Hand-over after visiting a builder of packaging and handling machines. They need an AC servo motor with a holding brake and encoder for vertical and indexing axes: 20,000 a year, fitted on their own line.

**Ratings**
- 1.3 kW on 200 V three-phase: 8.34 N m at 1500 rpm, 23.3 N m peak, 3000 rpm top. Their amplifier gives 10.7 A continuously and 28 A peak.
- Shaft end carries 686 N radially and 343 N axially. Bearings last 20,000 h at rated speed.
- Rotor inertia at most 25 kg cm².
- Brake holds 19.6 N m without power. It releases within 120 ms at 24 V DC, and still releases hot with the supply 10% low.
- Position to 24 bits a turn, with the angle known at power-up and no battery.

**Fit**
- Flange 130 mm square, pilot 110 h7, four 9 mm holes on a 145 mm circle.
- Shaft 24 h6 by 40 mm, key 8 × 7 × 25, M5 end thread; tip 58 mm from the mounting face.
- Their cables stay: size 18-10 power plug, two-pin brake plug, ten-pin encoder plug (5 V, RS-485).
- At most 275 mm long, 125 mm above the shaft axis as delivered, and 10.5 kg.

**Surroundings**
- Washed-down machines in air up to 40 °C. IP67 with plugs mated, except at the shaft opening, which their gearbox covers.

**Handling and service**
- Most returns today are for bent pins and dirt in connectors, found at goods-in. Connectors must arrive protected.
- A fitter must be able to change the encoder from the rear, with the motor still bolted to the machine.

**Cost**
- Works cost about €240.

We machine, grind, press, wind, paint and assemble electronics in-house. Regional suppliers cover castings, forgings, extrusions, sheet metal, plastics, rubber, powder metal and catalogue parts.

---

**What the axis asks of the motor**

Positions are in mm from the mounting face, negative toward the encoder.

- Power: 8.34 N m × 157 rad/s = 1.31 kW.
- Side load: 686 N acts 65 mm ahead of the front bearing's centre. With 133.5 mm between bearing centres, the rear bearing takes 686 × 65 / 133.5 = 334 N and the front one 1020 N.
- Holding: 19.6 N m must remain at the lowest friction.

**Decisions**

1. **Brake between the bearings.** The order is flange, motor, brake, rear bearing, encoder. With the brake behind the rear bearing, the shaft would run on another 42 mm before it reached the encoder. As laid out, the shaft ends 8.9 mm behind the bearing, so the encoder sees little run-out. The price is that the rear bearing must pass through the brake, which sets the 43 mm bore of the magnet body.

2. **Twelve separately wound teeth, eight poles.** A one-piece stator needs a free lane in each slot for the winding needle. A single tooth is wound from outside: each coil side averages 8.9 × 6 = 53 mm² and holds 120 × 0.283 = 34 mm² of copper.
   - With an estimated 1 mWb per pole and four coils in parallel, the constant is 1.5 × 4 × 0.866 × 120 × 0.001 × √2 = 0.88 N m/A. Rated torque needs 9.5 A; peak needs 26.5 A before saturation.
   - At 3000 rpm the no-load line voltage is about 160 V, which leaves room under 200 V. More turns would use it up.

3. **An 84 mm rotor in an 85.6 mm bore.** Inertia comes to about 20 kg cm². It grows with the fourth power of diameter, so a 92 mm rotor would reach roughly 20 × (92/84)⁴ = 29 and miss the limit. Cogging repeats every 15°, so the magnets lie in two rows 7.5° apart. One lamination, turned over, serves both rows.

4. **An extruded frame between two die castings.** A cast barrel 63 mm long with 1° draft would need 1.1 mm a side cut from its bore. A 6063-T6 extrusion has no draft and needs no casting die, which serves the cost aim. The ends carry bosses, pockets and fins, so they are A380 castings.
   - The stator is shrunk in with 0.08 mm of interference. At 60 K above room temperature the aluminium outgrows the steel by 0.084 mm and loses that, so retaining adhesive carries the torque. A dowel backs it up at 23.3 / 0.061 = 380 N.

5. **A fixed front bearing and a floating rear one.** The front is a 6206, clamped by a retainer plate. Adding 130 N of preload to the axial load gives 0.56 × 1020 + 1.9 × 473 = 1470 N. With a catalogue rating of 19.5 kN, life is (19.5/1.47)³ million turns, or 26,000 h at 1500 rpm.
   - The rear 6004 slides in a steel sleeve pressed into the aluminium, under a wave washer.
   - The C45 shaft is weakest in bending at the 23.6 mm relief behind the output seat: 686 × 40 / 1290 = 21 MPa.

6. **A spring-applied brake with two rubbing faces.** Six springs give 757 N. At the lining's lowest friction, 0.35, torque is 757 × 0.35 × 2 × 0.042 = 22.3 N m; at 0.4 it is 25.5 N m. One face would hold only 11 N m.
   - The air gap is 0.1 mm, set by spacers ground in grades. The armature's 52 mm bore covers only the rim of the inner pole, so less flux lifts it, and sooner.
   - The hub has a 20-tooth spline. Cutting teeth on 20,000 hubs costs machine time, while sintering forms spline and keyway in one stroke.

7. **An optical encoder on its own bearings.** A magnetic one would sit less than 50 mm behind a switching brake coil. A code disc on the motor shaft would take up its run-out: every 0.02 mm at 18 mm radius is 0.06°. So the disc runs on its own pair of bearings, turned through an Oldham coupler.
   - Tracks of 1024, 1023 and 992 lines give the angle at power-up. Ten bits of lines and 14 within a line make 24. Top speed gives 51 kHz; the sensor takes 400 kHz.

8. **Leads that end in plugs.** Power, brake and encoder leads have loops, so each receptacle or cover can be lifted and unplugged. The earth lead has its own M4 screw on a bare milled pad. Soft caps cover all three receptacles in transit.

**Making it at 20,000 a year**

- Die-cast, then machined: flange, rear housing, encoder base and cover.
- Extruded and bored: frame.
- Stamped: laminations, balance rings, retainer, brake plates, box plate.
- Turned: shaft, sleeve, magnet body, encoder spindle and hub. Shaft, sleeve and spindle are also ground.
- Sintered: brake hub and spacers. The draw is along the axis, so the hub's teeth can run to points at one end.
- Moulded: tooth insulators, coupler, optics carrier, caps; the friction disc is pressed from phenolic and faced.
- Die-cut: slot liners and plate gasket.
- Coiled: brake springs.
- Etched and soldered: connection board and encoder board.
- Bought: bearings, magnets, linings, seals, receptacles, plugs, optics, screws.

**Putting it together**

1. Stack, line and wind each tooth; join twelve with the connection board; varnish; shrink the frame over them.
2. Build the rotor with its bearings and brake hub. Fit the flange to it in the open, where the retainer can be held by its flats while its screws are driven.
3. Guide the rotor in from the front and screw the flange to the frame.
4. Build the brake into the rear housing and slide the housing on. The bearing enters its sleeve before the pointed splines meet.
5. Fit the wave washer, a coupler graded to its slots, and the bench-calibrated encoder. Plug in its harness and close the cover.
6. Plug in the power and brake leads, close the box, store the pole offset, test, and push on the caps.

To change an encoder, take off the cover's four screws, unplug the harness and remove four more. The new encoder needs a coupler picked to suit both slots. The pole offset must then be stored again with the brake lifted, so a vertical load has to be propped first.

**Check against the brief**

- Power, torque and speed on the amplifier's current: to be tested, and not shown yet. The 9.5 A and 26.5 A above rest on an estimated flux, and leave out saturation and the 3% that the offset magnet rows cost. A field calculation must settle them, and the voltage under load, before release; the stack may have to grow. Winding temperature in 40 °C air is also open.
- Shaft loads: met, 21 MPa nominal in bending at the weakest section, and about 27 MPa with the axial load and peak torque added. A notch factor of 3 makes that 81 MPa; C45 endures about 250 MPa.
- Bearing life: met by calculation, 26,000 h against 20,000 h; grease life to be tested.
- Inertia: about 20 kg cm² by estimate; to be tested.
- Holding torque: met, 22.3 N m at lowest friction against 19.6 N m.
- Brake release: to be tested. Estimates are 98 ms cold at 24 V, and 104 ms at a gap of 0.12 mm. Hot and 10% low, it should lift over gaps up to 0.23 mm. Release time limits wear sooner: at 3 ms per 0.01 mm, it reaches 120 ms near 0.17 mm. The time with a hot coil, at 0.29 A instead of 0.41 A, must still be worked out.
- 24 bits, angle at power-up, no battery: tracks and sensor are provided, but the chips that interpolate, store the offset and drive RS-485 aren't in the model yet; accuracy to be tested.
- Flange and shaft: met as drawn, with pilot 109.98 mm, four 9 mm holes on 145 mm, shaft 24 × 40 mm, tip at 58 mm, key 8 × 7 × 25 and M5 thread. The trimmed gates leave two ridges 0.3 mm above the flange's top edge, outside the 130 mm square, so one short cut mills both off, to 0.04 mm below that edge.
- Cables: the 18-10 receptacle matches; the buyer must confirm that the two small plugs are CM10 types, and the encoder's pin order must be confirmed against the amplifier's cable.
- Length: met, 247 mm of 275. Height with cap: met, 110.8 mm of 125.
- Mass: about 9 kg; to be weighed.
- IP67: to be tested. O-rings, gaskets and bonded seals close the joints, but the hole for the stator's dowel goes through the frame's wall and relies on its press fit, and needs a sealant that isn't in the model yet; the shaft opening has no oil seal.
- Connector protection: three caps provided; a drop in the carton is to be tested.
- Encoder change from the rear: met, eight screws, with a vertical load propped and graded couplers at hand.
- Cost: not costed; it must be priced against €240 before release. The extruded frame, sintered hub and moulded coupler serve it.

Weak spots that stay open:
- The hot stator joint relies on adhesive. Peak torque loads it by only 380 / (π × 122 × 52) = 0.02 MPa, but its hold after heat cycles is to be tested.
- The brake's tapped holes leave only about 1.3 mm of sealed housing wall, which must be leak-tested, and thickened if it fails.
- The encoder board may run at 82 to 91 °C by estimate, which is to be measured and calls for chips of 125 °C grades and an LED rated for at least 105 °C. Its headers and plugs are 105 °C types too, as the common GH ones are good to only 85 °C, up to 6 °C too little. The type bought must keep within the outlines drawn.

design.py (build123d, millimetres) builds the pieces and their assembly, and ends with product, the parts list, where each made piece names the folder of its shop programs. Its other words: bodies: what moves as one, the first standing still; joins: how the copies of a body hold; joints: a tree, each at 0 in the pose drawn; after: joints that move first; stops: copies that meet at the end of a range; springs: their two ends; cables: drawn only; order: each copy with the way it comes from, and how far; show: about six seconds of the product at work; stands: false if it is held, hung or bolted down; mounted: what a wall, door or bench holds; in_place: wound, tied or threaded where it sits; yearly: how many are made in a year; spec: the ratings, loads, sizes and flows of such a product; drives: what moves each axis; tools: tool points with their payload; tolerances: datums, sizes and fits that matter, by piece. Part 1 of 3:

FILE: design.py
"""AC servo motor, 1.3 kW, 200 V, 130 mm flange, with holding brake and optical encoder."""
from math import asin, atan2, cos, degrees, hypot, radians, sin, sqrt, tan

from build123d import *


# Pieces on the motor's axis share one frame: z runs along the shaft from the mounting face, y toward the connectors.
# Outlines are lists of (radius, z); a third number rounds that corner.
BOTTOM = (Align.CENTER, Align.CENTER, Align.MIN)
PITCH = {2.5: 0.45, 3: 0.5, 4: 0.7, 5: 0.8, 6: 1.0}
DRILL_ANGLE = 140
STOCK = 0.5                      # machining stock on the die castings
DRAFT, CORE_DRAFT = 1, 2.5
SPIGOT_PLAY = 0.08               # on the diameter, off the spigot
LEAD_IN = 0.5
EDGE_BREAK = 0.3                 # on cut edges that a hand meets
CORD, SEAL_GROOVE_W, SEAL_GROOVE_DEPTH = 1.5, 2, 1.15       # O-rings
GASKET_T, GASKET_FITTED = 1, 0.8
# ISO 2338 dowels clock stator, retainer, brake and encoder: pressed into a reamed hole, they enter a drilled one
DOWEL_D, DOWEL_L, DOWEL_IN, DOWEL_DEPTH, DOWEL_REAM, DOWEL_CORE, DOWEL_HOLE = 3, 6, 3.5, 4, 2.98, 2.8, 3.1
BLEND = 0.8                      # where rails, skirt and pads meet their barrel

# Stations along the axis
TIP_Z, PILOT_Z, PLATE_Z, FRAME_FRONT, FRAME_REAR = 58, 6, -12, -18, -81
FIN_START, FIN_END, NECK_END, BASE_END, COVER_END = -117, -144, -155, -164, -189

# Flange: the 130 servo mounting face, pilot 110 h7, four holes of 9 on a 145 circle
SQUARE, CORNER_CIRCLE, PILOT_D, BOLT_CIRCLE, BOLT_HOLE = 130, 165, 110, 145, 9
HALF = SQUARE / 2
CORNER_R = (SQUARE * sqrt(2) - CORNER_CIRCLE) / 2 / (sqrt(2) - 1)
FLANGE_PARTING, NOTCH_W, NOTCH_Z = -8.5, 12.5, -7.8
GATE_LANDS, GATE_T, GATE_H = [(-41, -25), (-10, 12)], 2, 0.3        # two low ridges on top, along the parting line, where the gates are trimmed
GATE_CUT = 0.04                  # they are milled off to this far below the edge, which clears them in spite of the draft
WEB_FRONT, WEB_REAR, HUB_FRONT, FLANGE_RIB = 0.5, -3.5, 5.6, 3
# A pocket and two pins core each corner of the plate from the mounting face
CORNER_POCKET = [(-17, 61.5), (-46.5, 61.5), (-43, 53), (-44, 47), (-49.5, 42.5), (-49.5, 35), (-42.8, 42.8), (-31, 52), (-17, 58.3)]
CORNER_PINS, RAIL_PIN, CORNER_PIN_D = [(20, 60.3), (45, 60)], (-32.5, 57.5), 3.6
SHAFT_OPENING, CLIP_ROOM_Z = 31, 3.2
SEAL_WASHER, SEAL_SEAT_D, SEAL_SEAT_Z = (4.1, 7, 1), 7.5, WEB_FRONT - 0.3       # bonded seals on spot faces, under the retainer's screws

# Frame
BARREL_R, RAIL_IN, RAIL_OUT = 64.5, 27, 38
RAIL_W, RAIL_AT = RAIL_OUT - RAIL_IN, (RAIL_IN + RAIL_OUT) / 2
RIB_W, FLUTE_DEPTH, SLOT_DEPTH, LEDGE_W, LEDGE_DROP = 1.6, 1.1, 5, 1.4, 3.2
TIE_AT, TIE_HOLE, TIE_DEPTH = (33, 59.5), 6.6, 15                   # the M6 frame screws
FRAME_BORE, FRONT_BORE, SPIGOT_L, REGISTER_TRUE = 122, 121, 5, 0.03

# Rear housing
HOUSING_PARTING, COLLAR_END, LUG_END, STRIP_FROM, SCOOP_D = -81.5, -85.3, -91.5, -25.5, 11.2
CONE_FRONT_R, CONE_REAR_R = 62, 59
FIN_T, FIN_EDGE, FIN_PITCH, FIN_FIRST, FINS, TOP_FINS = 2.4, 0.5, 6, -36.5, 11, 3
BOX_W, BOX_TOP, BOX_EDGE = 47.4, 73, 0.8
NECK_R, EAR_OUT, EAR_FROM, EAR_TO = 42.5, 44.5, 10.5, 27
DUCT_W, DUCT_TOP, EAR_CORE_AT = 35, 48, (40.5, 21.5)
ROOM_R, ROOM_FLOOR, NECK_ROOM_R, NECK_FLOOR = 58, -139.5, 38, -150.5
POCKET_W, POCKET_FLOOR, WINDOW_W, WINDOW_Z = 31, 61.5, 21, (-86, -101)
EARTH_AT, EARTH_SEAT, EARTH_SEAT_W = (4.5, -109.2), 62.5, 8.6            # a pad, milled flat and masked: bare metal under the whole lug
LUG_T, LUG_BARREL, LUG_RISE, LUG_TURN = 0.8, (10, 2.8), 10, -85

# Receptacles, placed by (x, z). Power: MIL-DTL-5015 size 18, flange 35, holes 27 apart, thread 1 1/8-18 UNEF
POWER_AT, POWER_SEAT, POWER_FLANGE, POWER_HOLES = (0, -99), 81, 35, 27
POWER_FLANGE_T, POWER_SHELL, POWER_SHELL_H, POWER_PINS = 3.2, 28.6, 19, 8
POWER_KEY_TURN = 90              # insert 18-10: A, B, C and D follow clockwise from the key, seen on the pins
INSERT_D, INSERT_PITCH, INSERT_L, INSERT_DEPTH, INSERT_CORE = 5, 0.5, 6, 7, 4.3      # drilled and tapped, so that the inserts go in without wedging
LID_AT, LID_SIZE, LID_HOLES, LID_T, LID_DEPTH = (0, -131), (45, 25), (39, 17.5), 1.5, 7.5
LID_OPENING = (39, 21)
BRAKE_PLUG_AT, BRAKE_PLUG_THREAD, BRAKE_PLUG_FLAT = (-10, -130.5), 10, 4.5
PANEL_RING = (11, 1)                 # bore and cord of the O-ring under its shoulder
SIGNAL_AT, SIGNAL_SEAT, SIGNAL_FLANGE, SIGNAL_HOLES = (17, -177.5), 40.2, 23, 17.5
SIGNAL_FLANGE_T, SIGNAL_DEPTH, SMALL_SHELL, SMALL_SHELL_H = 2.3, 5.2, 14.5, 10
CAP_WALL, CAP_GRIP = 1.3, 0.2

# Encoder base and cover
COVER_SCREW_AT, COVER_RIM_Z, COVER_EAR_Z = (41, 23.8), -166, -168.5
COVER_R, COVER_WALL, SIGHT_HOLE = 39.2, 2.5, (37, -159.5, 2, 3)
COVER_PILOT_D, COVER_ROOF, FACE_SEAL_R = 73, 32, 39.25
BASE_FLOOR, BASE_ROOM_R, BASE_SCREW_R, BASE_SCREW_DEPTH = -158, 34.5, 30.5, 8
LIP_SEAL, LIP_SEAL_Z = (17, 35, 5), -153.5
BASE_EAR_PINS, BASE_PIN_D = [(41.2, 14), (39.5, 18.8), (36.3, 23.4)], 3.2      # core the ears from the front

# Bearings as (bore, outside, width), and their rear faces
FRONT_BEARING, FRONT_BEARING_Z = (30, 62, 16), -15                  # 6206
REAR_BEARING, REAR_BEARING_Z, WAVE_H = (20, 42, 12), -146.5, 2      # 6004: it passes through the brake
SPINDLE_BEARING, SPINDLE_BEARING_Z = (8, 16, 5), -173               # two 688 carry the code disc
SLEEVE_D, SLEEVE_PRESS, SLEEVE_COLLAR = 47, 0.085, (49, 3)          # steel round the rear bearing: a u6 fit in H7, still tight when hot
RETAINER_D, RETAINER_BORE, RETAINER_T, RETAINER_SCREW_R = 82, 53, 6, 36
RETAINER_PILOT, RETAINER_PLAY, RETAINER_FLATS, RETAINER_DOWEL = 2, 0.05, 78, (0, -36.5)
RETAINER_GAP = 0.5               # to the flange's hub: the screws, at 1.5 N m, always clamp the outer ring
CLIP_GROOVE_D, CLIP_GROOVE_W, CLIP_T = 28.6, 1.6, 1.5               # DIN 471 circlip 30 x 1.5

# Stator: twelve single teeth; a tooth's sizes are measured from the axis along x
TEETH, STACK_L, SHEET_T, STATOR_BORE, SHRINK_FIT = 12, 52, 0.5, 85.6, 0.08
SHEETS = round(STACK_L / SHEET_T)
STACK_FRONT = (FRAME_FRONT + FRAME_REAR + STACK_L) / 2
STACK_REAR = STACK_FRONT - STACK_L
TOOTH_W, YOKE_X, SHOE_X, SHOE_W, SHOE_SLOPE, SLOT_R = 12, 54, 44.5, 17.8, 30, 0.5
KNUCKLE_R, KNUCKLE_AT, PEGS, PEG_D = 1, 58.3, (46.5, 54.8), 1.5
STATOR_DOWEL_ANGLE, STATOR_DOWEL_Z = 285, STACK_REAR + 6            # through the frame's underside, into the groove on a tooth's back
# A liner wraps its coil side all round and stands out of the stack: 2.75 of creepage to the iron, two layers between phases
LINER_T, LINER_LIP, LINER_FLAP, LINER_OUT, FLAP_PLAY = 0.25, 4.6, 12, 2.5, 0.1
FOOT_T, SADDLE_T, CHEEK_H, CHEEK_W = 2.8, 3.7, 11.5, 26
COIL_FROM, COIL_TO, COIL_STEPS, COIL_CORNER = 44.8, 53.7, (5.2, 6, 6.8), 1
WIRE_D, TAIL_AT, TURNS = 0.6, (52.3, 4), 120
BOARD_T, RING_BOARD, RING_BOARD_Z = 1.6, (88, 114), STACK_REAR - CHEEK_H
TAIL_HOLE, LEAD_HOLE, PHASE_PITCH, PHASE_PINS_Y, POWER_HEADER_Y = 0.9, 2, 5.7, 48.5, 51.5
LEAD_PADS = [(k * PHASE_PITCH, PHASE_PINS_Y) for k in (1, 0, -1)]      # U, V, W

# Rotor: eight poles in two rows, half a cogging period apart
POLES, ROW_SKEW, CORE_D, CORE_BORE, ROTOR_D, BAND_T = 8, 7.5, 76, 35, 84, 0.2
MAGNET_SPAN, CROWN_R, MAGNET_RIB, CORE_HOLES = 42, 26, (2, 0.6), (9, 26.5)
BALANCE_D, BALANCE_T, BALANCE_HOLES, PRESS = 80, 3, (8, 5, 30), 0.035
BALANCE_BORE_D = CORE_BORE - 0.025      # the stainless rings grow more than the shaft, and stay tight when hot

# Brake; the spacers are ground in grades of 0.01 and picked to set the air gap within 0.02
BRAKE_D, BRAKE_BORE, BRAKE_SEAT, BRAKE_H, AIR_GAP = 109, 43, -134, 26, 0.1
ARMATURE_BORE = 52               # it covers only the rim of the inner pole: less flux lifts it, and sooner
ARMATURE_T, END_PLATE_T, END_PLATE_D, END_PLATE_BORE, HEADER_NOTCH = 5.8, 4.8, 112, 68, (21, 46.5)
FRICTION_T, FRICTION_BOSS, LINING_T, LINING_D, LINING_BORE = 5, (56, 7.5), 1, 92, 76
POLE_Z = BRAKE_SEAT + BRAKE_H
LINING_Z = POLE_Z + AIR_GAP + ARMATURE_T
END_PLATE_Z = LINING_Z + FRICTION_T
COIL_GROOVE, GROOVE_DEPTH, POTTING_T, BRAKE_TURNS = (30, 43.5), 20, 0.5, 1460
LEAD_EXIT_Z, LEAD_EXIT_D, BRAKE_SOCKET_D, BRAKE_SOCKET_Y = -125.5, 4, 10, 47
BRAKE_CIRCLE_R, MOUNT_ANGLE, MOUNT_SEAT, MOUNT_DEPTH, ACCESS_W = 50.5, 45, POLE_Z - 2, 7.1, 8
MOUNT_RUN_OUT = 1                # under the thread, for a bottoming tap: it spares the housing's sealed wall
SPRINGS, SPRING_CIRCLE_R, SPRING_D, SPRING_WIRE, SPRING_FITTED, SPRING_FREE = 6, 49, 8, 1.5, 17, 21.7
SPACER_ANGLE, SPACER_D, SPACER_BORE, SPACER_DEPTH, COUNTERSINK_D = 30, 7.4, 4.2, 11, 9
SPLINES, SPLINE_ROOT, SPLINE_TIP, SPLINE_PLAY = 20, 22.2, 24.7, 0.1
SPLINE_LEAD, SPLINE_POINT = 1.5, 0.9       # the teeth of hub and disc end in points: this long, and this much narrower a side
BRAKE_HUB_Z, BRAKE_HUB_L, BRAKE_HUB_BORE = LINING_Z + 2, 16, 25      # it ends 2 short of the armature

# Encoder: a unit on bearings of its own, turned through an Oldham coupler that leaves the rotor 0.6 of end float each way.
# Both slots are held to 3 +0.02; the couplers are sorted in grades of 0.005 over their tongues, and picked to slide in them without shake
COUPLER_D, COUPLER_T, COUPLER_Z, COUPLER_FLOAT, TONGUE_W, TONGUE_H = 12, 2, -157, 0.6, 3, 2.5
SHAFT_END, SPINDLE_FRONT = COUPLER_Z + COUPLER_T / 2 + COUPLER_FLOAT, COUPLER_Z - COUPLER_T / 2 - COUPLER_FLOAT
SPINDLE_SHOULDER = SPINDLE_BEARING_Z + 2 * SPINDLE_BEARING[2]
SPINDLE_END, SPINDLE_NECK_D, HUB_SCREW_DEPTH, ENCODER_HUB_END, ENCODER_HUB_D = -175.7, 10, 7.5, -177.5, 22
BOSS_R, COUPLER_ROOM_D, BOND_PLAY = 10.3, 14, 0.02
# 1024 lines lie 0.11 apart. A 0.15 source at the focus of the lens spreads 1.1 deg, and blurs them by 0.008 over the gap: any gap to 1 serves
DISC_D, DISC_BORE, DISC_T, DISC_Z, TRACK_R, LINES = 42, 16, 1, -175.3, 18, 1024
DISC_PLAY = 0.2                  # the disc is centred on its running spindle to 0.002, under a microscope, before its adhesive is cured
OPTICAL_GAP, RETICLE_T, SENSOR_T = 0.4, 0.5, 1.2
LENS_D, LENS_T, LENS_R, LENS_Z, BACK_FOCUS = 8, 2.6, 6.4, -171.6, 6.6
LAMP_AT, CARRIER_Z, CARRIER_END, CARRIER_T, SOCKET_D, SOCKET_END = (0, -TRACK_R), -162, -173, 1.8, 11.6, -166
GATE_FLAT = 0.6                  # keeps the gate's vestige on the optics carrier clear of the socket
BOARD_D, BOARD_BORE, BOARD_NOTCH, BOARD_Z = 62, 10, 7, DISC_Z - DISC_T - OPTICAL_GAP - RETICLE_T - SENSOR_T
POST_R, POST_ANGLES, POST_D, POST_DEPTH = 26, (90, 200, 340), 7, 7.5      # unevenly spaced: the board fits one way only
POST_COLLAR_D, POST_HOLE, POST_END = 4.6, 4.7, BOARD_Z - 1.2         # milled collars locate the board
HEADER_AT, LIGHT_HEADER_AT = (13, 9), (0, -23.5)

# Shaft: output end 24 h6 with a DIN 6885 key 8 x 7 and an M5 end hole
SHAFT_D, SHAFT_SEAT_L, NECK_D, END_DEPTH, CENTRE_D = 24, 40, 28, 12, 5
COLLAR_D, COLLAR_Z, RELIEF_W, RELIEF_DEPTH = 39, STACK_FRONT + BALANCE_T, 1.5, 0.2
# Keys as (width, height, length, depth in the shaft, z of the middle)
OUTPUT_KEY, KEY_GRIP = (8, 7, 25, 4, TIP_Z - 12.5), 0.03            # its keyway is P9: 7.97 wide
ROTOR_KEY = (10, 8, 50, 5, STACK_FRONT - STACK_L / 2)
BRAKE_KEY = (6, 6, 14, 3.5, BRAKE_HUB_Z + BRAKE_HUB_L / 2)
# Steps as (diameter, z of the rear end, ground), from the tip back
SHAFT_STEPS = [(SHAFT_D, TIP_Z - SHAFT_SEAT_L, True), (NECK_D, 5, False),
               (FRONT_BEARING[0] + 0.01, FRONT_BEARING_Z, True), (COLLAR_D, COLLAR_Z, False),
               (CORE_BORE + PRESS, STACK_REAR - BALANCE_T - 1, True), (31, BRAKE_HUB_Z + BRAKE_HUB_L, False),
               (BRAKE_HUB_BORE + PRESS, BRAKE_HUB_Z - 1, True), (24.6, REAR_BEARING_Z + REAR_BEARING[2], False),
               (REAR_BEARING[0] + 0.01, REAR_BEARING_Z - 1, True), (LIP_SEAL[0], LIP_SEAL_Z + 1, True), (COUPLER_D, SHAFT_END, False)]

# Turned contours of the castings, in the order of the cut
PILOT_R = PILOT_D / 2 - 0.01
FRONT_SPIGOT_R, REAR_SPIGOT_R = FRONT_BORE / 2, FRAME_BORE / 2      # they centre the rotor: the shrunk-in stator swells the frame, and that is their play
FRONT_SEAT_R, REAR_SEAT_R, SPINDLE_SEAT_R = FRONT_BEARING[1] / 2, SLEEVE_D / 2, (SPINDLE_BEARING[1] + BOND_PLAY) / 2
FRONT_SHOULDER, RETAINER_FACE = FRONT_BEARING_Z + FRONT_BEARING[2], FRONT_BEARING_Z + RETAINER_PILOT
HUB_END = RETAINER_FACE + RETAINER_GAP
BASE_SPIGOT_Z, BASE_SPIGOT_R, COVER_PILOT_Z = REAR_BEARING_Z - WAVE_H, (REAR_BEARING[1] - SPIGOT_PLAY) / 2, BASE_END - 2
FLANGE_FACE = [(48, PILOT_Z), (PILOT_R - LEAD_IN, PILOT_Z), (PILOT_R, PILOT_Z - LEAD_IN), (PILOT_R, 0), (84, 0)]
FLANGE_OPENING = [(SHAFT_OPENING / 2 + EDGE_BREAK + PILOT_Z - HUB_FRONT, PILOT_Z), (SHAFT_OPENING / 2, HUB_FRONT - EDGE_BREAK), (SHAFT_OPENING / 2, FRONT_SHOULDER)]
FLANGE_SPIGOT = [(56, FRAME_FRONT - SPIGOT_L), (FRONT_SPIGOT_R - LEAD_IN, FRAME_FRONT - SPIGOT_L),
                 (FRONT_SPIGOT_R, FRAME_FRONT - SPIGOT_L + 1), (FRONT_SPIGOT_R, FRAME_FRONT), (77, FRAME_FRONT)]
FLANGE_SEAT = [(43, HUB_END), (FRONT_SEAT_R + LEAD_IN, HUB_END), (FRONT_SEAT_R, HUB_END + 1), (FRONT_SEAT_R, FRONT_SHOULDER), (26, FRONT_SHOULDER)]
HOUSING_SPIGOT = [(56, FRAME_REAR + SPIGOT_L), (REAR_SPIGOT_R - LEAD_IN, FRAME_REAR + SPIGOT_L),
                  (REAR_SPIGOT_R, FRAME_REAR + SPIGOT_L - 1), (REAR_SPIGOT_R, FRAME_REAR), (77, FRAME_REAR)]
HOUSING_SEAT = [(BRAKE_D / 2 + 1.3, BRAKE_SEAT), (REAR_SEAT_R + LEAD_IN, BRAKE_SEAT), (REAR_SEAT_R, BRAKE_SEAT - LEAD_IN), (REAR_SEAT_R, NECK_END - 1.5)]
BASE_FRONT = [(16, BASE_SPIGOT_Z), (BASE_SPIGOT_R - LEAD_IN, BASE_SPIGOT_Z), (BASE_SPIGOT_R, BASE_SPIGOT_Z - LEAD_IN),
              (BASE_SPIGOT_R, NECK_END), (54, NECK_END)]
BASE_SEAT = [(LIP_SEAL[1] / 2 + 0.4, BASE_SPIGOT_Z), (LIP_SEAL[1] / 2, BASE_SPIGOT_Z - 1), (LIP_SEAL[1] / 2, LIP_SEAL_Z), (6, LIP_SEAL_Z)]
BASE_BORE = [(BOSS_R + 1, SPINDLE_BEARING_Z), (SPINDLE_SEAT_R + 0.3, SPINDLE_BEARING_Z), (SPINDLE_SEAT_R, SPINDLE_BEARING_Z + 0.3),
             (SPINDLE_SEAT_R, SPINDLE_SHOULDER), (COUPLER_ROOM_D / 2, SPINDLE_SHOULDER), (COUPLER_ROOM_D / 2, LIP_SEAL_Z + 1)]
BASE_REAR = [(33.5, COVER_PILOT_Z), ((COVER_PILOT_D - SPIGOT_PLAY) / 2 - LEAD_IN, COVER_PILOT_Z),
             ((COVER_PILOT_D - SPIGOT_PLAY) / 2, COVER_PILOT_Z + LEAD_IN), ((COVER_PILOT_D - SPIGOT_PLAY) / 2, BASE_END), (54, BASE_END)]
FRONT_GROOVE_Z, REAR_GROOVE_Z = FRAME_FRONT - 2, FRAME_REAR + 2
FRAME_RELIEF = (FRAME_BORE / 2 + RELIEF_DEPTH, STACK_FRONT - RELIEF_W, STACK_FRONT)      # lets the stack seat on its shoulder
FRAME_INSIDE = [(FRAME_BORE / 2 + LEAD_IN, FRAME_REAR), (FRAME_BORE / 2, FRAME_REAR + 1), (FRAME_BORE / 2, STACK_FRONT),
                (FRONT_BORE / 2, STACK_FRONT), (FRONT_BORE / 2, FRAME_FRONT - 1), (FRONT_BORE / 2 + LEAD_IN, FRAME_FRONT)]


def slope(angle, length):
    return tan(radians(angle)) * abs(length)


def turned(point, angle):
    """A point turned about the axis."""
    x, y = point
    return x * cos(radians(angle)) - y * sin(radians(angle)), x * sin(radians(angle)) + y * cos(radians(angle))


def around(point, count=4, start=0):
    """A point repeated evenly about the axis."""
    return [turned(point, start + k * 360 / count) for k in range(count)]


def corners(centre, size):
    """The corners of a rectangle."""
    return [(centre[0] + u * size[0] / 2, centre[1] + v * size[1] / 2) for u, v in ((1, 1), (-1, 1), (-1, -1), (1, -1))]


TIES, BOLTS = around(TIE_AT), around((BOLT_CIRCLE / 2, 0), start=45)
RETAINER_SCREWS, COVER_SCREWS = around((RETAINER_SCREW_R, 0), start=45), around(COVER_SCREW_AT)
MOUNTS, BASE_SCREWS = around((BRAKE_CIRCLE_R, 0), start=MOUNT_ANGLE), around((BASE_SCREW_R, 0), start=MOUNT_ANGLE)
SPRING_POCKETS, SPACERS = around((SPRING_CIRCLE_R, 0), SPRINGS), around((BRAKE_CIRCLE_R, 0), 3, SPACER_ANGLE)
POSTS = [turned((POST_R, 0), angle) for angle in POST_ANGLES]
BRAKE_DOWEL, BASE_DOWEL = (0, -BRAKE_CIRCLE_R), (BASE_SCREW_R, 0)
BASE_CORES = [p for pin in BASE_EAR_PINS for p in around(pin)]
POWER_SCREWS, LID_SCREWS = corners(POWER_AT, (POWER_HOLES, POWER_HOLES)), corners(LID_AT, LID_HOLES)
SIGNAL_SCREWS = corners(SIGNAL_AT, (SIGNAL_HOLES, SIGNAL_HOLES))
TOOTH_ANGLES = [(k + 0.5) * 360 / TEETH for k in range(TEETH)]


def outline(points, plane=Plane.XY):
    """A sketch of one polygon; a third number at a corner is its radius."""
    flat = [p[:2] for p in points]
    area = sum(a[0] * b[1] - a[1] * b[0] for a, b in zip(flat, flat[1:] + flat[:1]))
    with BuildSketch(plane) as sketch:
        Polygon(*(flat if area > 0 else flat[::-1]), align=None)
        for radius in sorted({p[2] for p in points if len(p) > 2}):
            places = [p for p in points if p[2:] == (radius,)]
            fillet([v for v in sketch.vertices() if any(hypot(v.X - p[0], v.Y - p[1]) < 1e-4 for p in places)], radius)
    return sketch.sketch


def section(points):
    """Half a section through the axis, for a revolve."""
    return outline(points, Plane.XZ)


def cut_of(contour, clear_z):
    """The section that a turned contour takes off, up to a clear plane."""
    return section([*contour, (contour[-1][0], clear_z), (contour[0][0], clear_z)])


def band(r0, r1, z0, z1):
    return section([(r0, z0), (r1, z0), (r1, z1), (r0, z1)])


def level(y):
    """A plane at that height above the axis, facing the connectors; its coordinates are (z, x)."""
    return Plane(origin=(0, y, 0), x_dir=(0, 0, 1), z_dir=(0, 1, 0))


def on_level(y, points):
    """Places on such a plane, for points given as (x, z)."""
    return [level(y).location * Pos(z, x) for x, z in points]


def cone(d, start, end, angle=0):
    """A boss or core pin along z: d across at start, narrowing by the draft."""
    with BuildPart() as pin:
        revolve(section([(0, start), (d / 2, start), (d / 2 - slope(angle, end - start), end), (0, end)]), Axis.Z)
    return pin.part


def drill_depth(thread, depth, pitch=None, run_out=None):
    """Full-diameter depth of the core hole under a thread."""
    return depth + (run_out or 2 * (pitch or PITCH[thread]))


def tapped(thread, depth, face=0, way=-1, pitch=None, run_out=None):
    """A blind tapped hole with its core hole and drill point."""
    core, deep = (thread - (pitch or PITCH[thread])) / 2, drill_depth(thread, depth, pitch, run_out)
    points = [(0, -1), (thread / 2, -1), (thread / 2, depth), (core, depth), (core, deep), (0, deep + slope(90 - DRILL_ANGLE / 2, core))]
    with BuildPart() as hole:
        revolve(section([(r, face + way * z) for r, z in points]), Axis.Z)
    return hole.part


def dowel_hole(face, way, reamed=True):
    """A blind hole for a dowel: reamed as deep as it is pressed in, or drilled clear of its end."""
    core = (DOWEL_CORE if reamed else DOWEL_HOLE) / 2
    side = [(DOWEL_REAM / 2, -1), (DOWEL_REAM / 2, DOWEL_IN), (core, DOWEL_IN)] if reamed else [(core, -1)]
    points = [(0, -1), *side, (core, DOWEL_DEPTH), (0, DOWEL_DEPTH + slope(90 - DRILL_ANGLE / 2, core))]
    with BuildPart() as hole:
        revolve(section([(r, face + way * z) for r, z in points]), Axis.Z)
    return hole.part


def radial(angle, r, z):
    """A place that faces outward from the axis."""
    return Rot(0, 0, angle) * Pos(r, 0, z) * Rot(0, 90, 0)


def clipped(centre, size, clip, radius):
    """A rectangle about (x, z) with its corners clipped, as points (z, x) for a level."""
    (x, z), a, b = centre, size[1] / 2, size[0] / 2
    quarter = [(a, b - clip), (a - clip, b)]
    points = [*quarter, *[(-u, v) for u, v in quarter[::-1]], *[(-u, -v) for u, v in quarter], *[(u, -v) for u, v in quarter[::-1]]]
    return [(z + u, x + v, radius) for u, v in points]


def rail(side, radius=0.8):
    """The outline of a rail on the top side: 1 the screw rail, -1 the ribbed one."""
    left, right = side * RAIL_AT - RAIL_W / 2, side * RAIL_AT + RAIL_W / 2
    return [(left, 48), (right, 48), (right, HALF, radius), (left, HALF, radius)]


def ledge(to=LEDGE_W - RAIL_IN):
    """The outline of the step along the ribbed rail."""
    return [(-RAIL_IN - 1, 55), (to, 55), (to, HALF - LEDGE_DROP, 0.5), (-RAIL_IN - 1, HALF - LEDGE_DROP)]


def ear(grow=0):
    """The outline of one of the four ears on neck, encoder base and cover."""
    return [(30, EAR_FROM - grow), (EAR_OUT + grow, EAR_FROM - grow, 1.5), (EAR_OUT + grow, EAR_TO + grow, 1.5), (30, EAR_TO + grow)]


def drawn(points, start, end, angle=DRAFT, tip=0):
    """An outline drawn along z with draft; tip rounds its far end."""
    root = Plane(origin=(0, 0, start), z_dir=(0, 0, 1 if end > start else -1))
    with BuildPart() as prism:
        extrude(outline(points, Plane.XY.offset(start)), abs(end - start), dir=root.z_dir)
        if angle:
            draft(prism.faces() - prism.faces().filter_by(Plane.XY), root, angle)
        if tip:
            fillet(prism.faces().sort_by(Axis(root.origin, root.z_dir))[-1].edges(), tip)
    return prism.part


def raised(points, start, end, angle=DRAFT):
    """An outline on a level, drawn along y with draft."""
    return level(0).location * drawn(points, start, end, angle)


def pad(centre, size, radius):
    """A rounded rectangle about (x, z), as points for a level."""
    return [(z, x, radius) for x, z in corners(centre, size)[::-1]]


# ---------------------------------------------------------------- housings

def skirt_blend():
    """The blend of the skirt into one corner of the plate, from rail to rail."""
    start, inside = degrees(asin(RAIL_AT / BARREL_R)), PLATE_Z + 1
    with BuildPart() as blend:
        revolve(section([(60, inside), (BARREL_R + 2, inside), (BARREL_R + 2, PLATE_Z), (BARREL_R, PLATE_Z, 1.5 * BLEND), (BARREL_R - 0.3, PLATE_Z - 3), (60, PLATE_Z - 3)]),
                Axis.Z, 90 - 2 * start)
    return Rot(0, 0, start) * blend.part


def flange_casting():
    square = [(x, y, CORNER_R) for x, y in corners((0, 0), (SQUARE, SQUARE))]
    skirt_end, spigot_end = FRAME_FRONT - STOCK, FRAME_FRONT - SPIGOT_L - STOCK
    with BuildPart() as flange:
        add(drawn(square, FLANGE_PARTING, STOCK))
        add(drawn(square, FLANGE_PARTING, PLATE_Z))
        fillet(flange.faces().sort_by(Axis.Z)[0].edges(), 0.6)
        add(cone(2 * BARREL_R, PLATE_Z + 1, skirt_end, DRAFT))
        add(cone(FRONT_BORE + 2.6 * STOCK, skirt_end, spigot_end, 1.5))
        add(cone(PILOT_D + 2.6 * STOCK, STOCK, PILOT_Z + STOCK, 1.5))
        with PolarLocations(0, 4):
            add([drawn(points, FLANGE_PARTING, skirt_end) for points in (rail(1), rail(-1), ledge())])
            add(skirt_blend())
        for left, right in GATE_LANDS:
            add(drawn([(left, HALF - 1), (right, HALF - 1), (right, HALF + GATE_H), (left, HALF + GATE_H)], FLANGE_PARTING, FLANGE_PARTING - GATE_T, 0))
        # Room for the end windings, bearing hub and front recess
        revolve(section([(57.6, spigot_end), (56.9, WEB_REAR, 1.5), (35.6, WEB_REAR, 1.5), (35.1, HUB_END - STOCK),
                         (FRONT_SEAT_R - 0.3, HUB_END - STOCK), (FRONT_SEAT_R - 0.8, FRONT_SHOULDER - STOCK), (27, FRONT_SHOULDER - STOCK),
                         (26.6, CLIP_ROOM_Z, 0.8), (0, CLIP_ROOM_Z), (0, spigot_end)]), Axis.Z, mode=Mode.SUBTRACT)
        revolve(section([(0, PILOT_Z + STOCK), (51, PILOT_Z + STOCK), (50.6, WEB_FRONT, 1.5), (34.4, WEB_FRONT, 1.5), (34.1, HUB_FRONT, 1),
                         (SHAFT_OPENING / 2 - 0.3, HUB_FRONT), (SHAFT_OPENING / 2 - STOCK, FRONT_SHOULDER), (0, FRONT_SHOULDER)]),
                Axis.Z, mode=Mode.SUBTRACT)
        with PolarLocations(0, 8):
            add(drawn(corners((42.5, 0), (20, FLANGE_RIB + 0.4)), WEB_FRONT - 1, HUB_FRONT - 0.5, CORE_DRAFT))
        with Locations(*RETAINER_SCREWS):
            add(cone(10, WEB_REAR + 1, HUB_END - STOCK, 1.5))
            add(cone(12.6, WEB_FRONT - 1, HUB_FRONT, CORE_DRAFT))
            add(cone(8.4, HUB_FRONT + 0.1, WEB_FRONT, CORE_DRAFT), mode=Mode.SUBTRACT)
        with Locations(RETAINER_DOWEL):
            add(cone(8, WEB_REAR + 1, HUB_END - STOCK, 1.5))
        revolve(section([(0, HUB_END - STOCK), (FRONT_SEAT_R - 0.3, HUB_END - STOCK), (FRONT_SEAT_R - 0.8, FRONT_SHOULDER - STOCK), (0, FRONT_SHOULDER - STOCK)]),
                Axis.Z, mode=Mode.SUBTRACT)
        # Open notches for the frame screws, cored holes for them and for the mounting bolts
        x, y = TIE_AT
        notch = [(x - NOTCH_W / 2, y - NOTCH_W / 2, NOTCH_W / 2 - 0.5), (x + NOTCH_W / 2, y - NOTCH_W / 2, NOTCH_W / 2 - 0.5),
                 (x + NOTCH_W / 2, HALF + 3), (x - NOTCH_W / 2, HALF + 3)]
        with PolarLocations(0, 4):
            add(drawn(notch, STOCK, NOTCH_Z, CORE_DRAFT, 0.6), mode=Mode.SUBTRACT)
            add(drawn([(*p, 1.2) for p in CORNER_POCKET], STOCK, FLANGE_PARTING, CORE_DRAFT, 0.6), mode=Mode.SUBTRACT)
            with Locations(*CORNER_PINS):
                add(cone(CORNER_PIN_D, STOCK, NOTCH_Z, CORE_DRAFT), mode=Mode.SUBTRACT)
            with Locations(RAIL_PIN):
                add(cone(CORNER_PIN_D, skirt_end, PLATE_Z + 0.5, CORE_DRAFT), mode=Mode.SUBTRACT)
        with Locations(*TIES):
            add(cone(TIE_HOLE - 0.6, skirt_end, NOTCH_Z, CORE_DRAFT), mode=Mode.SUBTRACT)
        with Locations(*BOLTS):
            add(cone(BOLT_HOLE - 0.6, STOCK, PLATE_Z, CORE_DRAFT), mode=Mode.SUBTRACT)
    return flange.part


def flange_machined():
    with BuildPart() as machining:
        revolve(cut_of(FLANGE_FACE, PILOT_Z + 2), Axis.Z)
        revolve(cut_of(FLANGE_SPIGOT, FRAME_FRONT - 8), Axis.Z)
        revolve(cut_of(FLANGE_SEAT, FRAME_FRONT), Axis.Z)
        revolve(band(FRONT_BORE / 2 - SEAL_GROOVE_DEPTH, FRONT_BORE / 2, FRONT_GROOVE_Z - SEAL_GROOVE_W / 2, FRONT_GROOVE_Z + SEAL_GROOVE_W / 2), Axis.Z)
        revolve(section([(0, PILOT_Z), *FLANGE_OPENING, (0, FRONT_SHOULDER)]), Axis.Z)
        for places, d in ((BOLTS, BOLT_HOLE), (TIES, TIE_HOLE), (RETAINER_SCREWS, 4.5)):
            with Locations(*places):
                add(cone(d, PILOT_Z + 1, FRAME_FRONT - 1))
        with Locations(*RETAINER_SCREWS):
            add(cone(SEAL_SEAT_D, SEAL_SEAT_Z, PILOT_Z))
        with Locations(RETAINER_DOWEL):
            add(dowel_hole(HUB_END, 1))
        # One pass along the top takes off both gate ridges
        left, right = GATE_LANDS[0][0] - 0.5, GATE_LANDS[-1][1] + 0.5
        add(drawn([(left, HALF - GATE_CUT), (right, HALF - GATE_CUT), (right, HALF + 1), (left, HALF + 1)], FLANGE_PARTING + 3, FLANGE_PARTING - GATE_T - 1, 0))
    with BuildPart() as flange:
        add(flange_casting())
        add(machining.part, mode=Mode.SUBTRACT)
    return flange.part


def mounting_rim(flange):
    """The outline of the mounting face, with its notches."""
    return min(flange.faces().filter_by(Plane.XY), key=lambda f: abs(f.center().Z)).outer_wire()


def make_front_flange():
    with BuildPart() as flange:
        add(flange_machined())
        mouths = flange.edges().filter_by(GeomType.CIRCLE).filter_by(lambda e: abs(e.radius - BOLT_HOLE / 2) < 1e-4)
        chamfer([*mounting_rim(flange).edges(), *mouths], EDGE_BREAK)
    return flange.part


def frame_profile():
    """The outside of the extrusion: a barrel with four screw rails and four ribbed rails."""
    flute = (RAIL_W - 3 * RIB_W) / 2
    with BuildSketch() as profile:
        Circle(BARREL_R)
        with PolarLocations(0, 4):
            add(outline(rail(1, 0.5)))
            add(outline(rail(-1, 0.5)))
            add(outline(ledge()))
        fillet([v for v in profile.vertices() if abs(hypot(v.X, v.Y) - BARREL_R) < 1e-4 and min(abs(v.X), abs(v.Y)) > 1], BLEND)
        with PolarLocations(0, 4):
            for side, depth in ((1, FLUTE_DEPTH), (-1, SLOT_DEPTH)):
                for step in (-1, 1):
                    x = side * RAIL_AT + step * (flute + RIB_W) / 2
                    add(outline([(x - flute / 2, HALF - depth, 0.4), (x + flute / 2, HALF - depth, 0.4), (x + flute / 2, HALF + 1), (x - flute / 2, HALF + 1)]),
                        mode=Mode.SUBTRACT)
    return profile.sketch


def make_frame():
    with BuildPart() as frame:
        extrude(Plane.XY.offset(FRAME_REAR) * frame_profile(), FRAME_FRONT - FRAME_REAR, dir=(0, 0, 1))
        revolve(section([(0, FRAME_REAR), *FRAME_INSIDE, (0, FRAME_FRONT)]), Axis.Z, mode=Mode.SUBTRACT)
        revolve(band(FRONT_BORE / 2, *FRAME_RELIEF), Axis.Z, mode=Mode.SUBTRACT)
        with Locations(*TIES):
            add(tapped(6, TIE_DEPTH, FRAME_FRONT, -1), mode=Mode.SUBTRACT)
            add(tapped(6, TIE_DEPTH, FRAME_REAR, 1), mode=Mode.SUBTRACT)
        with Locations(radial(STATOR_DOWEL_ANGLE, BARREL_R, STATOR_DOWEL_Z)):
            add(cone(DOWEL_REAM, 1, -DOWEL_L), mode=Mode.SUBTRACT)
    return frame.part


def housing_room():
    """The inside of the rear housing: brake chamber, bearing boss, ribs and screw bosses."""
    mouth, seat = FRAME_REAR + SPIGOT_L + STOCK, BRAKE_SEAT + STOCK
    with BuildPart() as room:
        revolve(section([(0, mouth), (ROOM_R + 0.2, mouth), (ROOM_R - 0.6, FIN_START + 2), (ROOM_R - 1.7, ROOM_FLOOR, 2), (NECK_ROOM_R + 0.5, ROOM_FLOOR, 1.5),
                         (NECK_ROOM_R, NECK_FLOOR, 1.5), (29, NECK_FLOOR, 1.5), (28.3, seat), (REAR_SEAT_R - 0.3, seat),
                         (REAR_SEAT_R - 0.9, NECK_END - STOCK), (0, NECK_END - STOCK)]), Axis.Z)
        add(drawn([(x, y, 2) for x, y in corners((0, DUCT_TOP - 10), (DUCT_W - 8, 12))], ROOM_FLOOR + 1, NECK_FLOOR, CORE_DRAFT))
        with PolarLocations(0, 4, MOUNT_ANGLE):
            add(drawn(corners((35, 0), (18, 4.6)), NECK_FLOOR - 1, BRAKE_SEAT - 2, 2), mode=Mode.SUBTRACT)
        for x, y in [*MOUNTS, BRAKE_DOWEL]:  # bosses that run into the wall
            boss = [(BRAKE_CIRCLE_R - 4.8, -4.8, 4.5), (ROOM_R + 2, -4.8), (ROOM_R + 2, 4.8), (BRAKE_CIRCLE_R - 4.8, 4.8, 4.5)]
            add(Rot(0, 0, degrees(atan2(y, x))) * drawn(boss, ROOM_FLOOR - 1, seat, CORE_DRAFT), mode=Mode.SUBTRACT)
        with Locations(*MOUNTS):
            add(cone(3.1, seat, seat - 8, CORE_DRAFT))
        with Locations(*BASE_SCREWS, BASE_DOWEL):
            add(cone(8, NECK_FLOOR - 1, NECK_FLOOR + 7, CORE_DRAFT), mode=Mode.SUBTRACT)
    return room.part


def housing_pockets():
    """The two wiring pockets of the connector box, round the bosses of its screws."""
    window = pad((0, sum(WINDOW_Z) / 2), (WINDOW_W, WINDOW_Z[0] - WINDOW_Z[1]), 5)
    with BuildPart() as pockets:
        add(raised(pad(POWER_AT, (POCKET_W, POCKET_W), 2), POWER_SEAT + STOCK, POCKET_FLOOR, 1.5))
        add(raised(pad(LID_AT, LID_OPENING, 1), BOX_TOP + STOCK, 50, 1.5))
        with Locations(*on_level(0, POWER_SCREWS)):
            add(cone(8.8, POCKET_FLOOR, POWER_SEAT + STOCK, 1.5), mode=Mode.SUBTRACT)
            add(cone(INSERT_CORE, POWER_SEAT + STOCK, POCKET_FLOOR, 1.5))  # threaded inserts let the bosses be cored
        add(raised(pad((0, EARTH_AT[1] - 2), (2 * EARTH_AT[0] + EARTH_SEAT_W, EARTH_SEAT_W + 4), 3), POCKET_FLOOR, EARTH_SEAT + STOCK, CORE_DRAFT), mode=Mode.SUBTRACT)
        with Locations(*on_level(0, LID_SCREWS)):
            add(cone(7.2, 50, BOX_TOP + STOCK, 1.5), mode=Mode.SUBTRACT)
        add(raised(window, POCKET_FLOOR, 52, CORE_DRAFT))
    return pockets.part


def barrel_r(z):
    return BARREL_R - slope(DRAFT, z - HOUSING_PARTING)


def fin(x, thickness=FIN_T):
    """A fin on the top side, x off centre. It ends just under the line of the barrel, and its edges are rounded."""
    start, root, drop = FIN_START + 1, CONE_REAR_R - 2, 0.15
    with BuildPart() as plate:
        revolve(section([(root, start), (barrel_r(start) - drop, start), (barrel_r(FIN_END) - drop, FIN_END, 1.5), (root, FIN_END)]), Axis.Z)
        add(drawn(corners((x, 55), (thickness, 30)), start, FIN_END - 1), mode=Mode.INTERSECT)
        fillet([e for e in plate.edges() if e.length > 20 and hypot(e.center().X, e.center().Y) > root + 1], FIN_EDGE)
    return plate.part


def housing_skin():
    """The outside of the rear housing as cast."""
    face, rear = FRAME_REAR + STOCK, NECK_END - STOCK
    fins = [fin(FIN_FIRST + k * FIN_PITCH) for k in range(FINS)]
    beside_box = fin(FIN_FIRST + (TOP_FINS - 1) * FIN_PITCH + FIN_T * 3 / 4, FIN_T * 5 / 2)  # the last fin on top runs into the box
    with BuildPart() as relief:
        revolve(section([(CONE_FRONT_R + 4, FIN_START), (CONE_FRONT_R, FIN_START, 1), (CONE_REAR_R, FIN_END, 1), (CONE_REAR_R - 3, FIN_END),
                         (CONE_REAR_R - 3, FIN_END - 1), (CONE_FRONT_R + 4, FIN_END - 1)]), Axis.Z)
    with BuildPart() as box:
        narrow = BOX_W / 2 - slope(DRAFT, FIN_END - HOUSING_PARTING)
        extrude(outline([(HOUSING_PARTING, BOX_W / 2), (FIN_END, narrow, 1.5), (FIN_END, -narrow, 1.5), (HOUSING_PARTING, -BOX_W / 2)], level(48)), BOX_TOP - 48, dir=(0, 1, 0))
        fillet(box.faces().sort_by(Axis.Y)[-1].edges().filter_by(lambda e: e.center().Z < HOUSING_PARTING - 1), BOX_EDGE)
        add(raised(pad(POWER_AT, (POWER_FLANGE, POWER_FLANGE), 3), BOX_TOP, POWER_SEAT + STOCK, 1.5))
    with BuildPart() as housing:
        revolve(section([(0, face), (BARREL_R, face), (BARREL_R, HOUSING_PARTING), (barrel_r(FIN_END), FIN_END), (NECK_R + 0.2, FIN_END), (NECK_R, rear), (0, rear)]), Axis.Z)
        add(cone(FRAME_BORE + 2.6 * STOCK, face, face + SPIGOT_L, 1.5))
        with Locations(*TIES):  # scoops clear the screw heads
            add(cone(SCOOP_D + 1, FIN_START - 3, LUG_END + 0.5, DRAFT), mode=Mode.SUBTRACT)
        with PolarLocations(0, 4):
            add([drawn(rail(1), HOUSING_PARTING, LUG_END, tip=0.5), drawn(rail(-1), HOUSING_PARTING, COLLAR_END, tip=0.5), drawn(ear(0.2), FIN_END, rear),
                 drawn(ledge(STRIP_FROM + 0.3), HOUSING_PARTING, COLLAR_END + 0.6),
                 *[drawn(points, HOUSING_PARTING, face, 0) for points in (rail(1), rail(-1), ledge(STRIP_FROM + 0.3))]])
        with PolarLocations(0, 3, 90, 270):
            add(drawn([(STRIP_FROM, 55), (RAIL_AT, 55), (RAIL_AT, HALF - 0.1), (STRIP_FROM, HALF - 0.1, 0.8)], HOUSING_PARTING, COLLAR_END))
        add(drawn([(x, y, 1.5) for x, y in corners((0, DUCT_TOP - 10), (DUCT_W, 20))], FIN_END, rear))
        add(relief.part, mode=Mode.SUBTRACT)
        with PolarLocations(0, 3, 90, 270):
            add(fins)
        add([*fins[:TOP_FINS - 1], beside_box, box.part])
    return housing.part


def housing_casting():
    with BuildPart() as housing:
        add(housing_skin())
        add([housing_room(), housing_pockets()], mode=Mode.SUBTRACT)
        with Locations(*TIES):
            add(cone(TIE_HOLE - 0.6, FRAME_REAR + STOCK, LUG_END, CORE_DRAFT), mode=Mode.SUBTRACT)
        with Locations(*around(EAR_CORE_AT)):
            add(cone(4.4, NECK_END - STOCK, FIN_END - 2.5, CORE_DRAFT), mode=Mode.SUBTRACT)
    return housing.part

def make_rear_housing():
    with BuildPart() as machining:
        revolve(cut_of(HOUSING_SPIGOT, FRAME_REAR + 8), Axis.Z)
        revolve(cut_of([*HOUSING_SEAT, (0, HOUSING_SEAT[-1][1])], BRAKE_SEAT + 2), Axis.Z)
        revolve(band(FRAME_BORE / 2 - SEAL_GROOVE_DEPTH, FRAME_BORE / 2, REAR_GROOVE_Z - SEAL_GROOVE_W / 2, REAR_GROOVE_Z + SEAL_GROOVE_W / 2), Axis.Z)
        revolve(section([(0, NECK_END + LEAD_IN), (REAR_SEAT_R, NECK_END + LEAD_IN), (REAR_SEAT_R + LEAD_IN, NECK_END), (60, NECK_END),
                         (60, NECK_END - 2), (0, NECK_END - 2)]), Axis.Z)
        add(raised(pad(POWER_AT, (40, 40), 1), POWER_SEAT, POWER_SEAT + 2, 0))
        with Locations(*TIES):
            add(cone(TIE_HOLE, FRAME_REAR + 1, LUG_END - 1))
        with Locations(*MOUNTS):
            add(tapped(4, MOUNT_DEPTH, BRAKE_SEAT, -1, run_out=MOUNT_RUN_OUT))
        with Locations(*BASE_SCREWS):
            add(tapped(3, BASE_SCREW_DEPTH, NECK_END, 1))
        with Locations(*on_level(BOX_TOP, LID_SCREWS)):
            add(tapped(3, LID_DEPTH))
        with Locations(*on_level(POWER_SEAT, POWER_SCREWS)):
            add(tapped(INSERT_D, INSERT_DEPTH, pitch=INSERT_PITCH))
        with BuildSketch(level(EARTH_SEAT)):
            with Locations((EARTH_AT[1], 0)):
                SlotCenterToCenter(2 * EARTH_AT[0], EARTH_SEAT_W, rotation=90)
        extrude(amount=2 * STOCK)
        with Locations(*on_level(EARTH_SEAT, [EARTH_AT])):
            add(cone(EARTH_SCREW[0], 1, -8))
        with Locations(BRAKE_DOWEL):
            add(dowel_hole(BRAKE_SEAT, -1, reamed=False))
        with Locations(BASE_DOWEL):
            add(dowel_hole(NECK_END, 1))
    with BuildPart() as housing:
        add(housing_casting())
        add(machining.part, mode=Mode.SUBTRACT)
    return housing.part


def base_bore():
    """The cored hole through the encoder base, as an outline from the spigot's end to the end of the bearing boss."""
    seal_r, room_r, seat_r = LIP_SEAL[1] / 2, COUPLER_ROOM_D / 2, SPINDLE_BEARING[1] / 2
    return [(seal_r - 0.3, BASE_SPIGOT_Z + STOCK), (seal_r - 0.6, LIP_SEAL_Z + STOCK), (room_r - 0.7, LIP_SEAL_Z + STOCK),
            (room_r - 0.3, SPINDLE_SHOULDER - STOCK), (seat_r - 0.7, SPINDLE_SHOULDER - STOCK), (seat_r - 0.3, SPINDLE_BEARING_Z - STOCK)]


def base_casting():
    front, rear, boss_end = NECK_END + STOCK, BASE_END - STOCK, SPINDLE_BEARING_Z - STOCK
    with BuildPart() as base:
        revolve(section([*base_bore()[::-1], (BASE_SPIGOT_R + STOCK, BASE_SPIGOT_Z + STOCK), (BASE_SPIGOT_R + 0.7, front), (NECK_R, front),
                         (NECK_R - slope(DRAFT, rear - front), rear), (COVER_PILOT_D / 2 + 0.6, rear), (COVER_PILOT_D / 2 + STOCK, COVER_PILOT_Z - STOCK),
                         (BASE_ROOM_R + 0.2, COVER_PILOT_Z - STOCK), (BASE_ROOM_R - 0.2, BASE_FLOOR, 0.8), (BOSS_R + 0.6, BASE_FLOOR, 0.8), (BOSS_R, boss_end)]), Axis.Z)
        with PolarLocations(0, 4):
            add(drawn(ear(), front, rear) - cone(COVER_PILOT_D + 3, front, rear))
        with Locations(*BASE_CORES):
            add(cone(BASE_PIN_D, front, BASE_FLOOR + 0.5, CORE_DRAFT), mode=Mode.SUBTRACT)
        with Locations(*POSTS):
            add(cone(POST_D + 2 * slope(1.5, POST_END - BASE_FLOOR), BASE_FLOOR, POST_END - STOCK, 1.5))
        # The optics carrier's socket, with a well under the LED and a slot for its leads
        with Locations(LAMP_AT):
            add(cone(SOCKET_D + 4.6, BASE_FLOOR, SOCKET_END, CORE_DRAFT))
            add(cone(SOCKET_D - 0.6, SOCKET_END, CARRIER_Z - STOCK, CORE_DRAFT), mode=Mode.SUBTRACT)
            add(cone(8, SOCKET_END, BASE_FLOOR, CORE_DRAFT), mode=Mode.SUBTRACT)
            add(drawn(corners((0, -6), (5, 8)), SOCKET_END, BASE_FLOOR, CORE_DRAFT), mode=Mode.SUBTRACT)
    return base.part


def make_encoder_base():
    x, z, d, depth = SIGHT_HOLE
    with BuildPart() as base:
        add(base_casting())
        revolve(cut_of(BASE_FRONT, BASE_SPIGOT_Z + 2), Axis.Z, mode=Mode.SUBTRACT)
        revolve(cut_of(BASE_SEAT, BASE_SPIGOT_Z + 2), Axis.Z, mode=Mode.SUBTRACT)
        revolve(cut_of(BASE_REAR, BASE_END - 5), Axis.Z, mode=Mode.SUBTRACT)
        for face, way in ((NECK_END, -1), (BASE_END, 1)):
            revolve(band(FACE_SEAL_R - SEAL_GROOVE_W / 2, FACE_SEAL_R + SEAL_GROOVE_W / 2, face, face + way * SEAL_GROOVE_DEPTH), Axis.Z, mode=Mode.SUBTRACT)
        revolve(cut_of([*BASE_BORE, (0, BASE_BORE[-1][1])], SPINDLE_BEARING_Z - 2), Axis.Z, mode=Mode.SUBTRACT)
        with Locations(*POSTS):
            add(cone(POST_D + 2, BOARD_Z, POST_END - 1), mode=Mode.SUBTRACT)
            add(cone(POST_COLLAR_D, BOARD_Z, POST_END))
            add(tapped(3, POST_DEPTH, POST_END, 1), mode=Mode.SUBTRACT)
        with Locations(LAMP_AT):
            add(cone(SOCKET_D, CARRIER_Z, SOCKET_END - 1), mode=Mode.SUBTRACT)
        with Locations((*BASE_DOWEL, NECK_END)):
            Hole(DOWEL_HOLE / 2)
        with Locations(*[(*p, NECK_END) for p in COVER_SCREWS]):
            Hole(3 / 2)
        with Locations(*[(*p, NECK_END) for p in BASE_SCREWS]):
            Hole(3.4 / 2)
        with Locations(*on_level(EAR_TO, [(x, z)])):
            add(cone(d, 1, -depth), mode=Mode.SUBTRACT)
    return base.part


def cover_room():
    """The inside of the encoder cover, with a flat roof under the receptacle."""
    mouth, floor = BASE_END + STOCK, COVER_END + COVER_WALL
    with BuildPart() as room:
        revolve(section([(0, mouth), (COVER_PILOT_D / 2 - 0.3, mouth), (COVER_PILOT_D / 2 - 1.1, floor, 1.5), (0, floor)]), Axis.Z)
        roof = corners((SIGNAL_AT[0], COVER_ROOF + 6), (SIGNAL_FLANGE + 2, 13))
        add(drawn([(x, y, 1.5) for x, y in roof], floor - 1, COVER_PILOT_Z - 0.5, 1.5), mode=Mode.SUBTRACT)
    return room.part


def cover_port():
    """The cored hole for the encoder receptacle."""
    return on_level(SIGNAL_SEAT, [SIGNAL_AT])[0] * cone(SMALL_SHELL, STOCK, -12, CORE_DRAFT)


def pad_blend():
    """The blend between the receptacle's pad and the crown of the cover."""
    def wedge(z):
        x, r = SIGNAL_AT[0] - SIGNAL_FLANGE / 2 - 0.2 + slope(DRAFT, z - COVER_RIM_Z), COVER_R - slope(1.5, z - COVER_RIM_Z)
        y = sqrt(r ** 2 - x ** 2) - 0.03
        return outline([(x + 1, y - 1), (x + 1, y + 1.3), (x + 0.03, y + 1.3), (x + 0.03, y, BLEND), (x - 2, y + 0.2), (x - 2, y - 1)], Plane.XY.offset(z))
    with BuildPart() as blend:
        loft([wedge(COVER_RIM_Z), wedge(COVER_END + 2)], ruled=True)
    return blend.part


def cover_casting():
    x, narrow = SIGNAL_AT[0], SIGNAL_FLANGE / 2 - slope(DRAFT, COVER_END - COVER_RIM_Z)
    with BuildPart() as cover:
        revolve(section([(0, BASE_END + STOCK), (NECK_R - 0.2, BASE_END + STOCK), (NECK_R - 0.2, COVER_RIM_Z), (COVER_R, COVER_RIM_Z, 0.8),
                         (COVER_R - slope(1.5, COVER_END - COVER_RIM_Z), COVER_END, 2), (0, COVER_END)]), Axis.Z)
        with PolarLocations(0, 4):
            add(drawn(ear(-0.2), COVER_RIM_Z, BASE_END + STOCK, 0))
            add(drawn([(30, EAR_FROM + 0.2), (EAR_OUT - 4, EAR_FROM + 0.2), (EAR_OUT - 0.2, EAR_FROM + 4, 1.5), *ear(-0.2)[2:]], COVER_RIM_Z, COVER_EAR_Z, 3))
        extrude(outline([(COVER_RIM_Z, x + SIGNAL_FLANGE / 2 + 0.2), (COVER_END, x + narrow + 0.2, 1.5), (COVER_END, x - narrow - 0.2, 1.5),
                         (COVER_RIM_Z, x - SIGNAL_FLANGE / 2 - 0.2)], level(20)), SIGNAL_SEAT + STOCK - 20, dir=(0, 1, 0))
        add(pad_blend())
        add(cover_room(), mode=Mode.SUBTRACT)
        add(cover_port(), mode=Mode.SUBTRACT)
    return cover.part


def make_encoder_cover():
    pilot = COVER_PILOT_D / 2
    with BuildPart() as cover:
        add(cover_casting())
        revolve(cut_of([(54, BASE_END), (pilot + 0.3, BASE_END), (pilot, BASE_END - 0.3), (pilot, COVER_PILOT_Z - 0.5), (0, COVER_PILOT_Z - 0.5)], BASE_END + 2),
                Axis.Z, mode=Mode.SUBTRACT)
        add(raised(pad((SIGNAL_AT[0], SIGNAL_AT[1] - 2), (30, SIGNAL_FLANGE + 4), 1), SIGNAL_SEAT, SIGNAL_SEAT + 2, 0), mode=Mode.SUBTRACT)
        with Locations(*[(*p, BASE_END) for p in COVER_SCREWS]):
            Hole(3.4 / 2)
        with Locations(*on_level(SIGNAL_SEAT, SIGNAL_SCREWS)):
            add(tapped(2.5, SIGNAL_DEPTH), mode=Mode.SUBTRACT)
    return cover.part


# ---------------------------------------------------------------- box plate, receptacles and caps (z up, x along the shaft)

PLUG_ON_LID = (BRAKE_PLUG_AT[1] - LID_AT[1], BRAKE_PLUG_AT[0] - LID_AT[0])


def make_box_plate():
    with BuildPart() as plate:
        with BuildSketch():
            RectangleRounded(*LID_SIZE[::-1], 2.5)
            with GridLocations(*LID_HOLES[::-1], 2, 2):
                Circle(3.2 / 2, mode=Mode.SUBTRACT)
            add(Pos(*PLUG_ON_LID) * d_hole(0.1), mode=Mode.SUBTRACT)
        extrude(amount=LID_T)
    return plate.part


def d_hole(play=0):
    """The section of the brake receptacle's thread, with the flat that clocks it."""
    with BuildSketch() as hole:
        Circle(BRAKE_PLUG_THREAD / 2 + play)
        with Locations((BRAKE_PLUG_FLAT + play + 2, 0)):
            Rectangle(4, BRAKE_PLUG_THREAD, mode=Mode.SUBTRACT)
    return hole.sketch


def gasket(size, holes, hole_d, opening):
    with BuildPart() as sheet:
        with BuildSketch():
            RectangleRounded(*size, 2.5)
            with GridLocations(*holes, 2, 2):
                Circle(hole_d / 2, mode=Mode.SUBTRACT)
            add(opening, mode=Mode.SUBTRACT)
        extrude(amount=GASKET_T)
    return sheet.part


def make_plate_gasket():
    return gasket(LID_SIZE[::-1], LID_HOLES[::-1], 3.2, outline(clipped((0, 0), LID_OPENING, 6.5, 2)))


def make_power_gasket():
    return gasket((POWER_FLANGE - 0.6,) * 2, (POWER_HOLES,) * 2, 3.2, Circle(POWER_SHELL / 2))


def make_signal_gasket():
    return gasket((SIGNAL_FLANGE - 0.4,) * 2, (SIGNAL_HOLES,) * 2, 2.7, Circle(SMALL_SHELL / 2))


POWER_CUP_Z, SIGNAL_CUP_Z, BRAKE_CUP_Z = -9.8, -9, -8
SIGNAL_PINS = [(u * 2.4, v * 2.1) for v, row in ((-1, (-1, 0, 1)), (0, (-1.5, -0.5, 0.5, 1.5)), (1, (-1, 0, 1))) for u in row]
BRAKE_PINS = [(0, -2), (0, 2)]
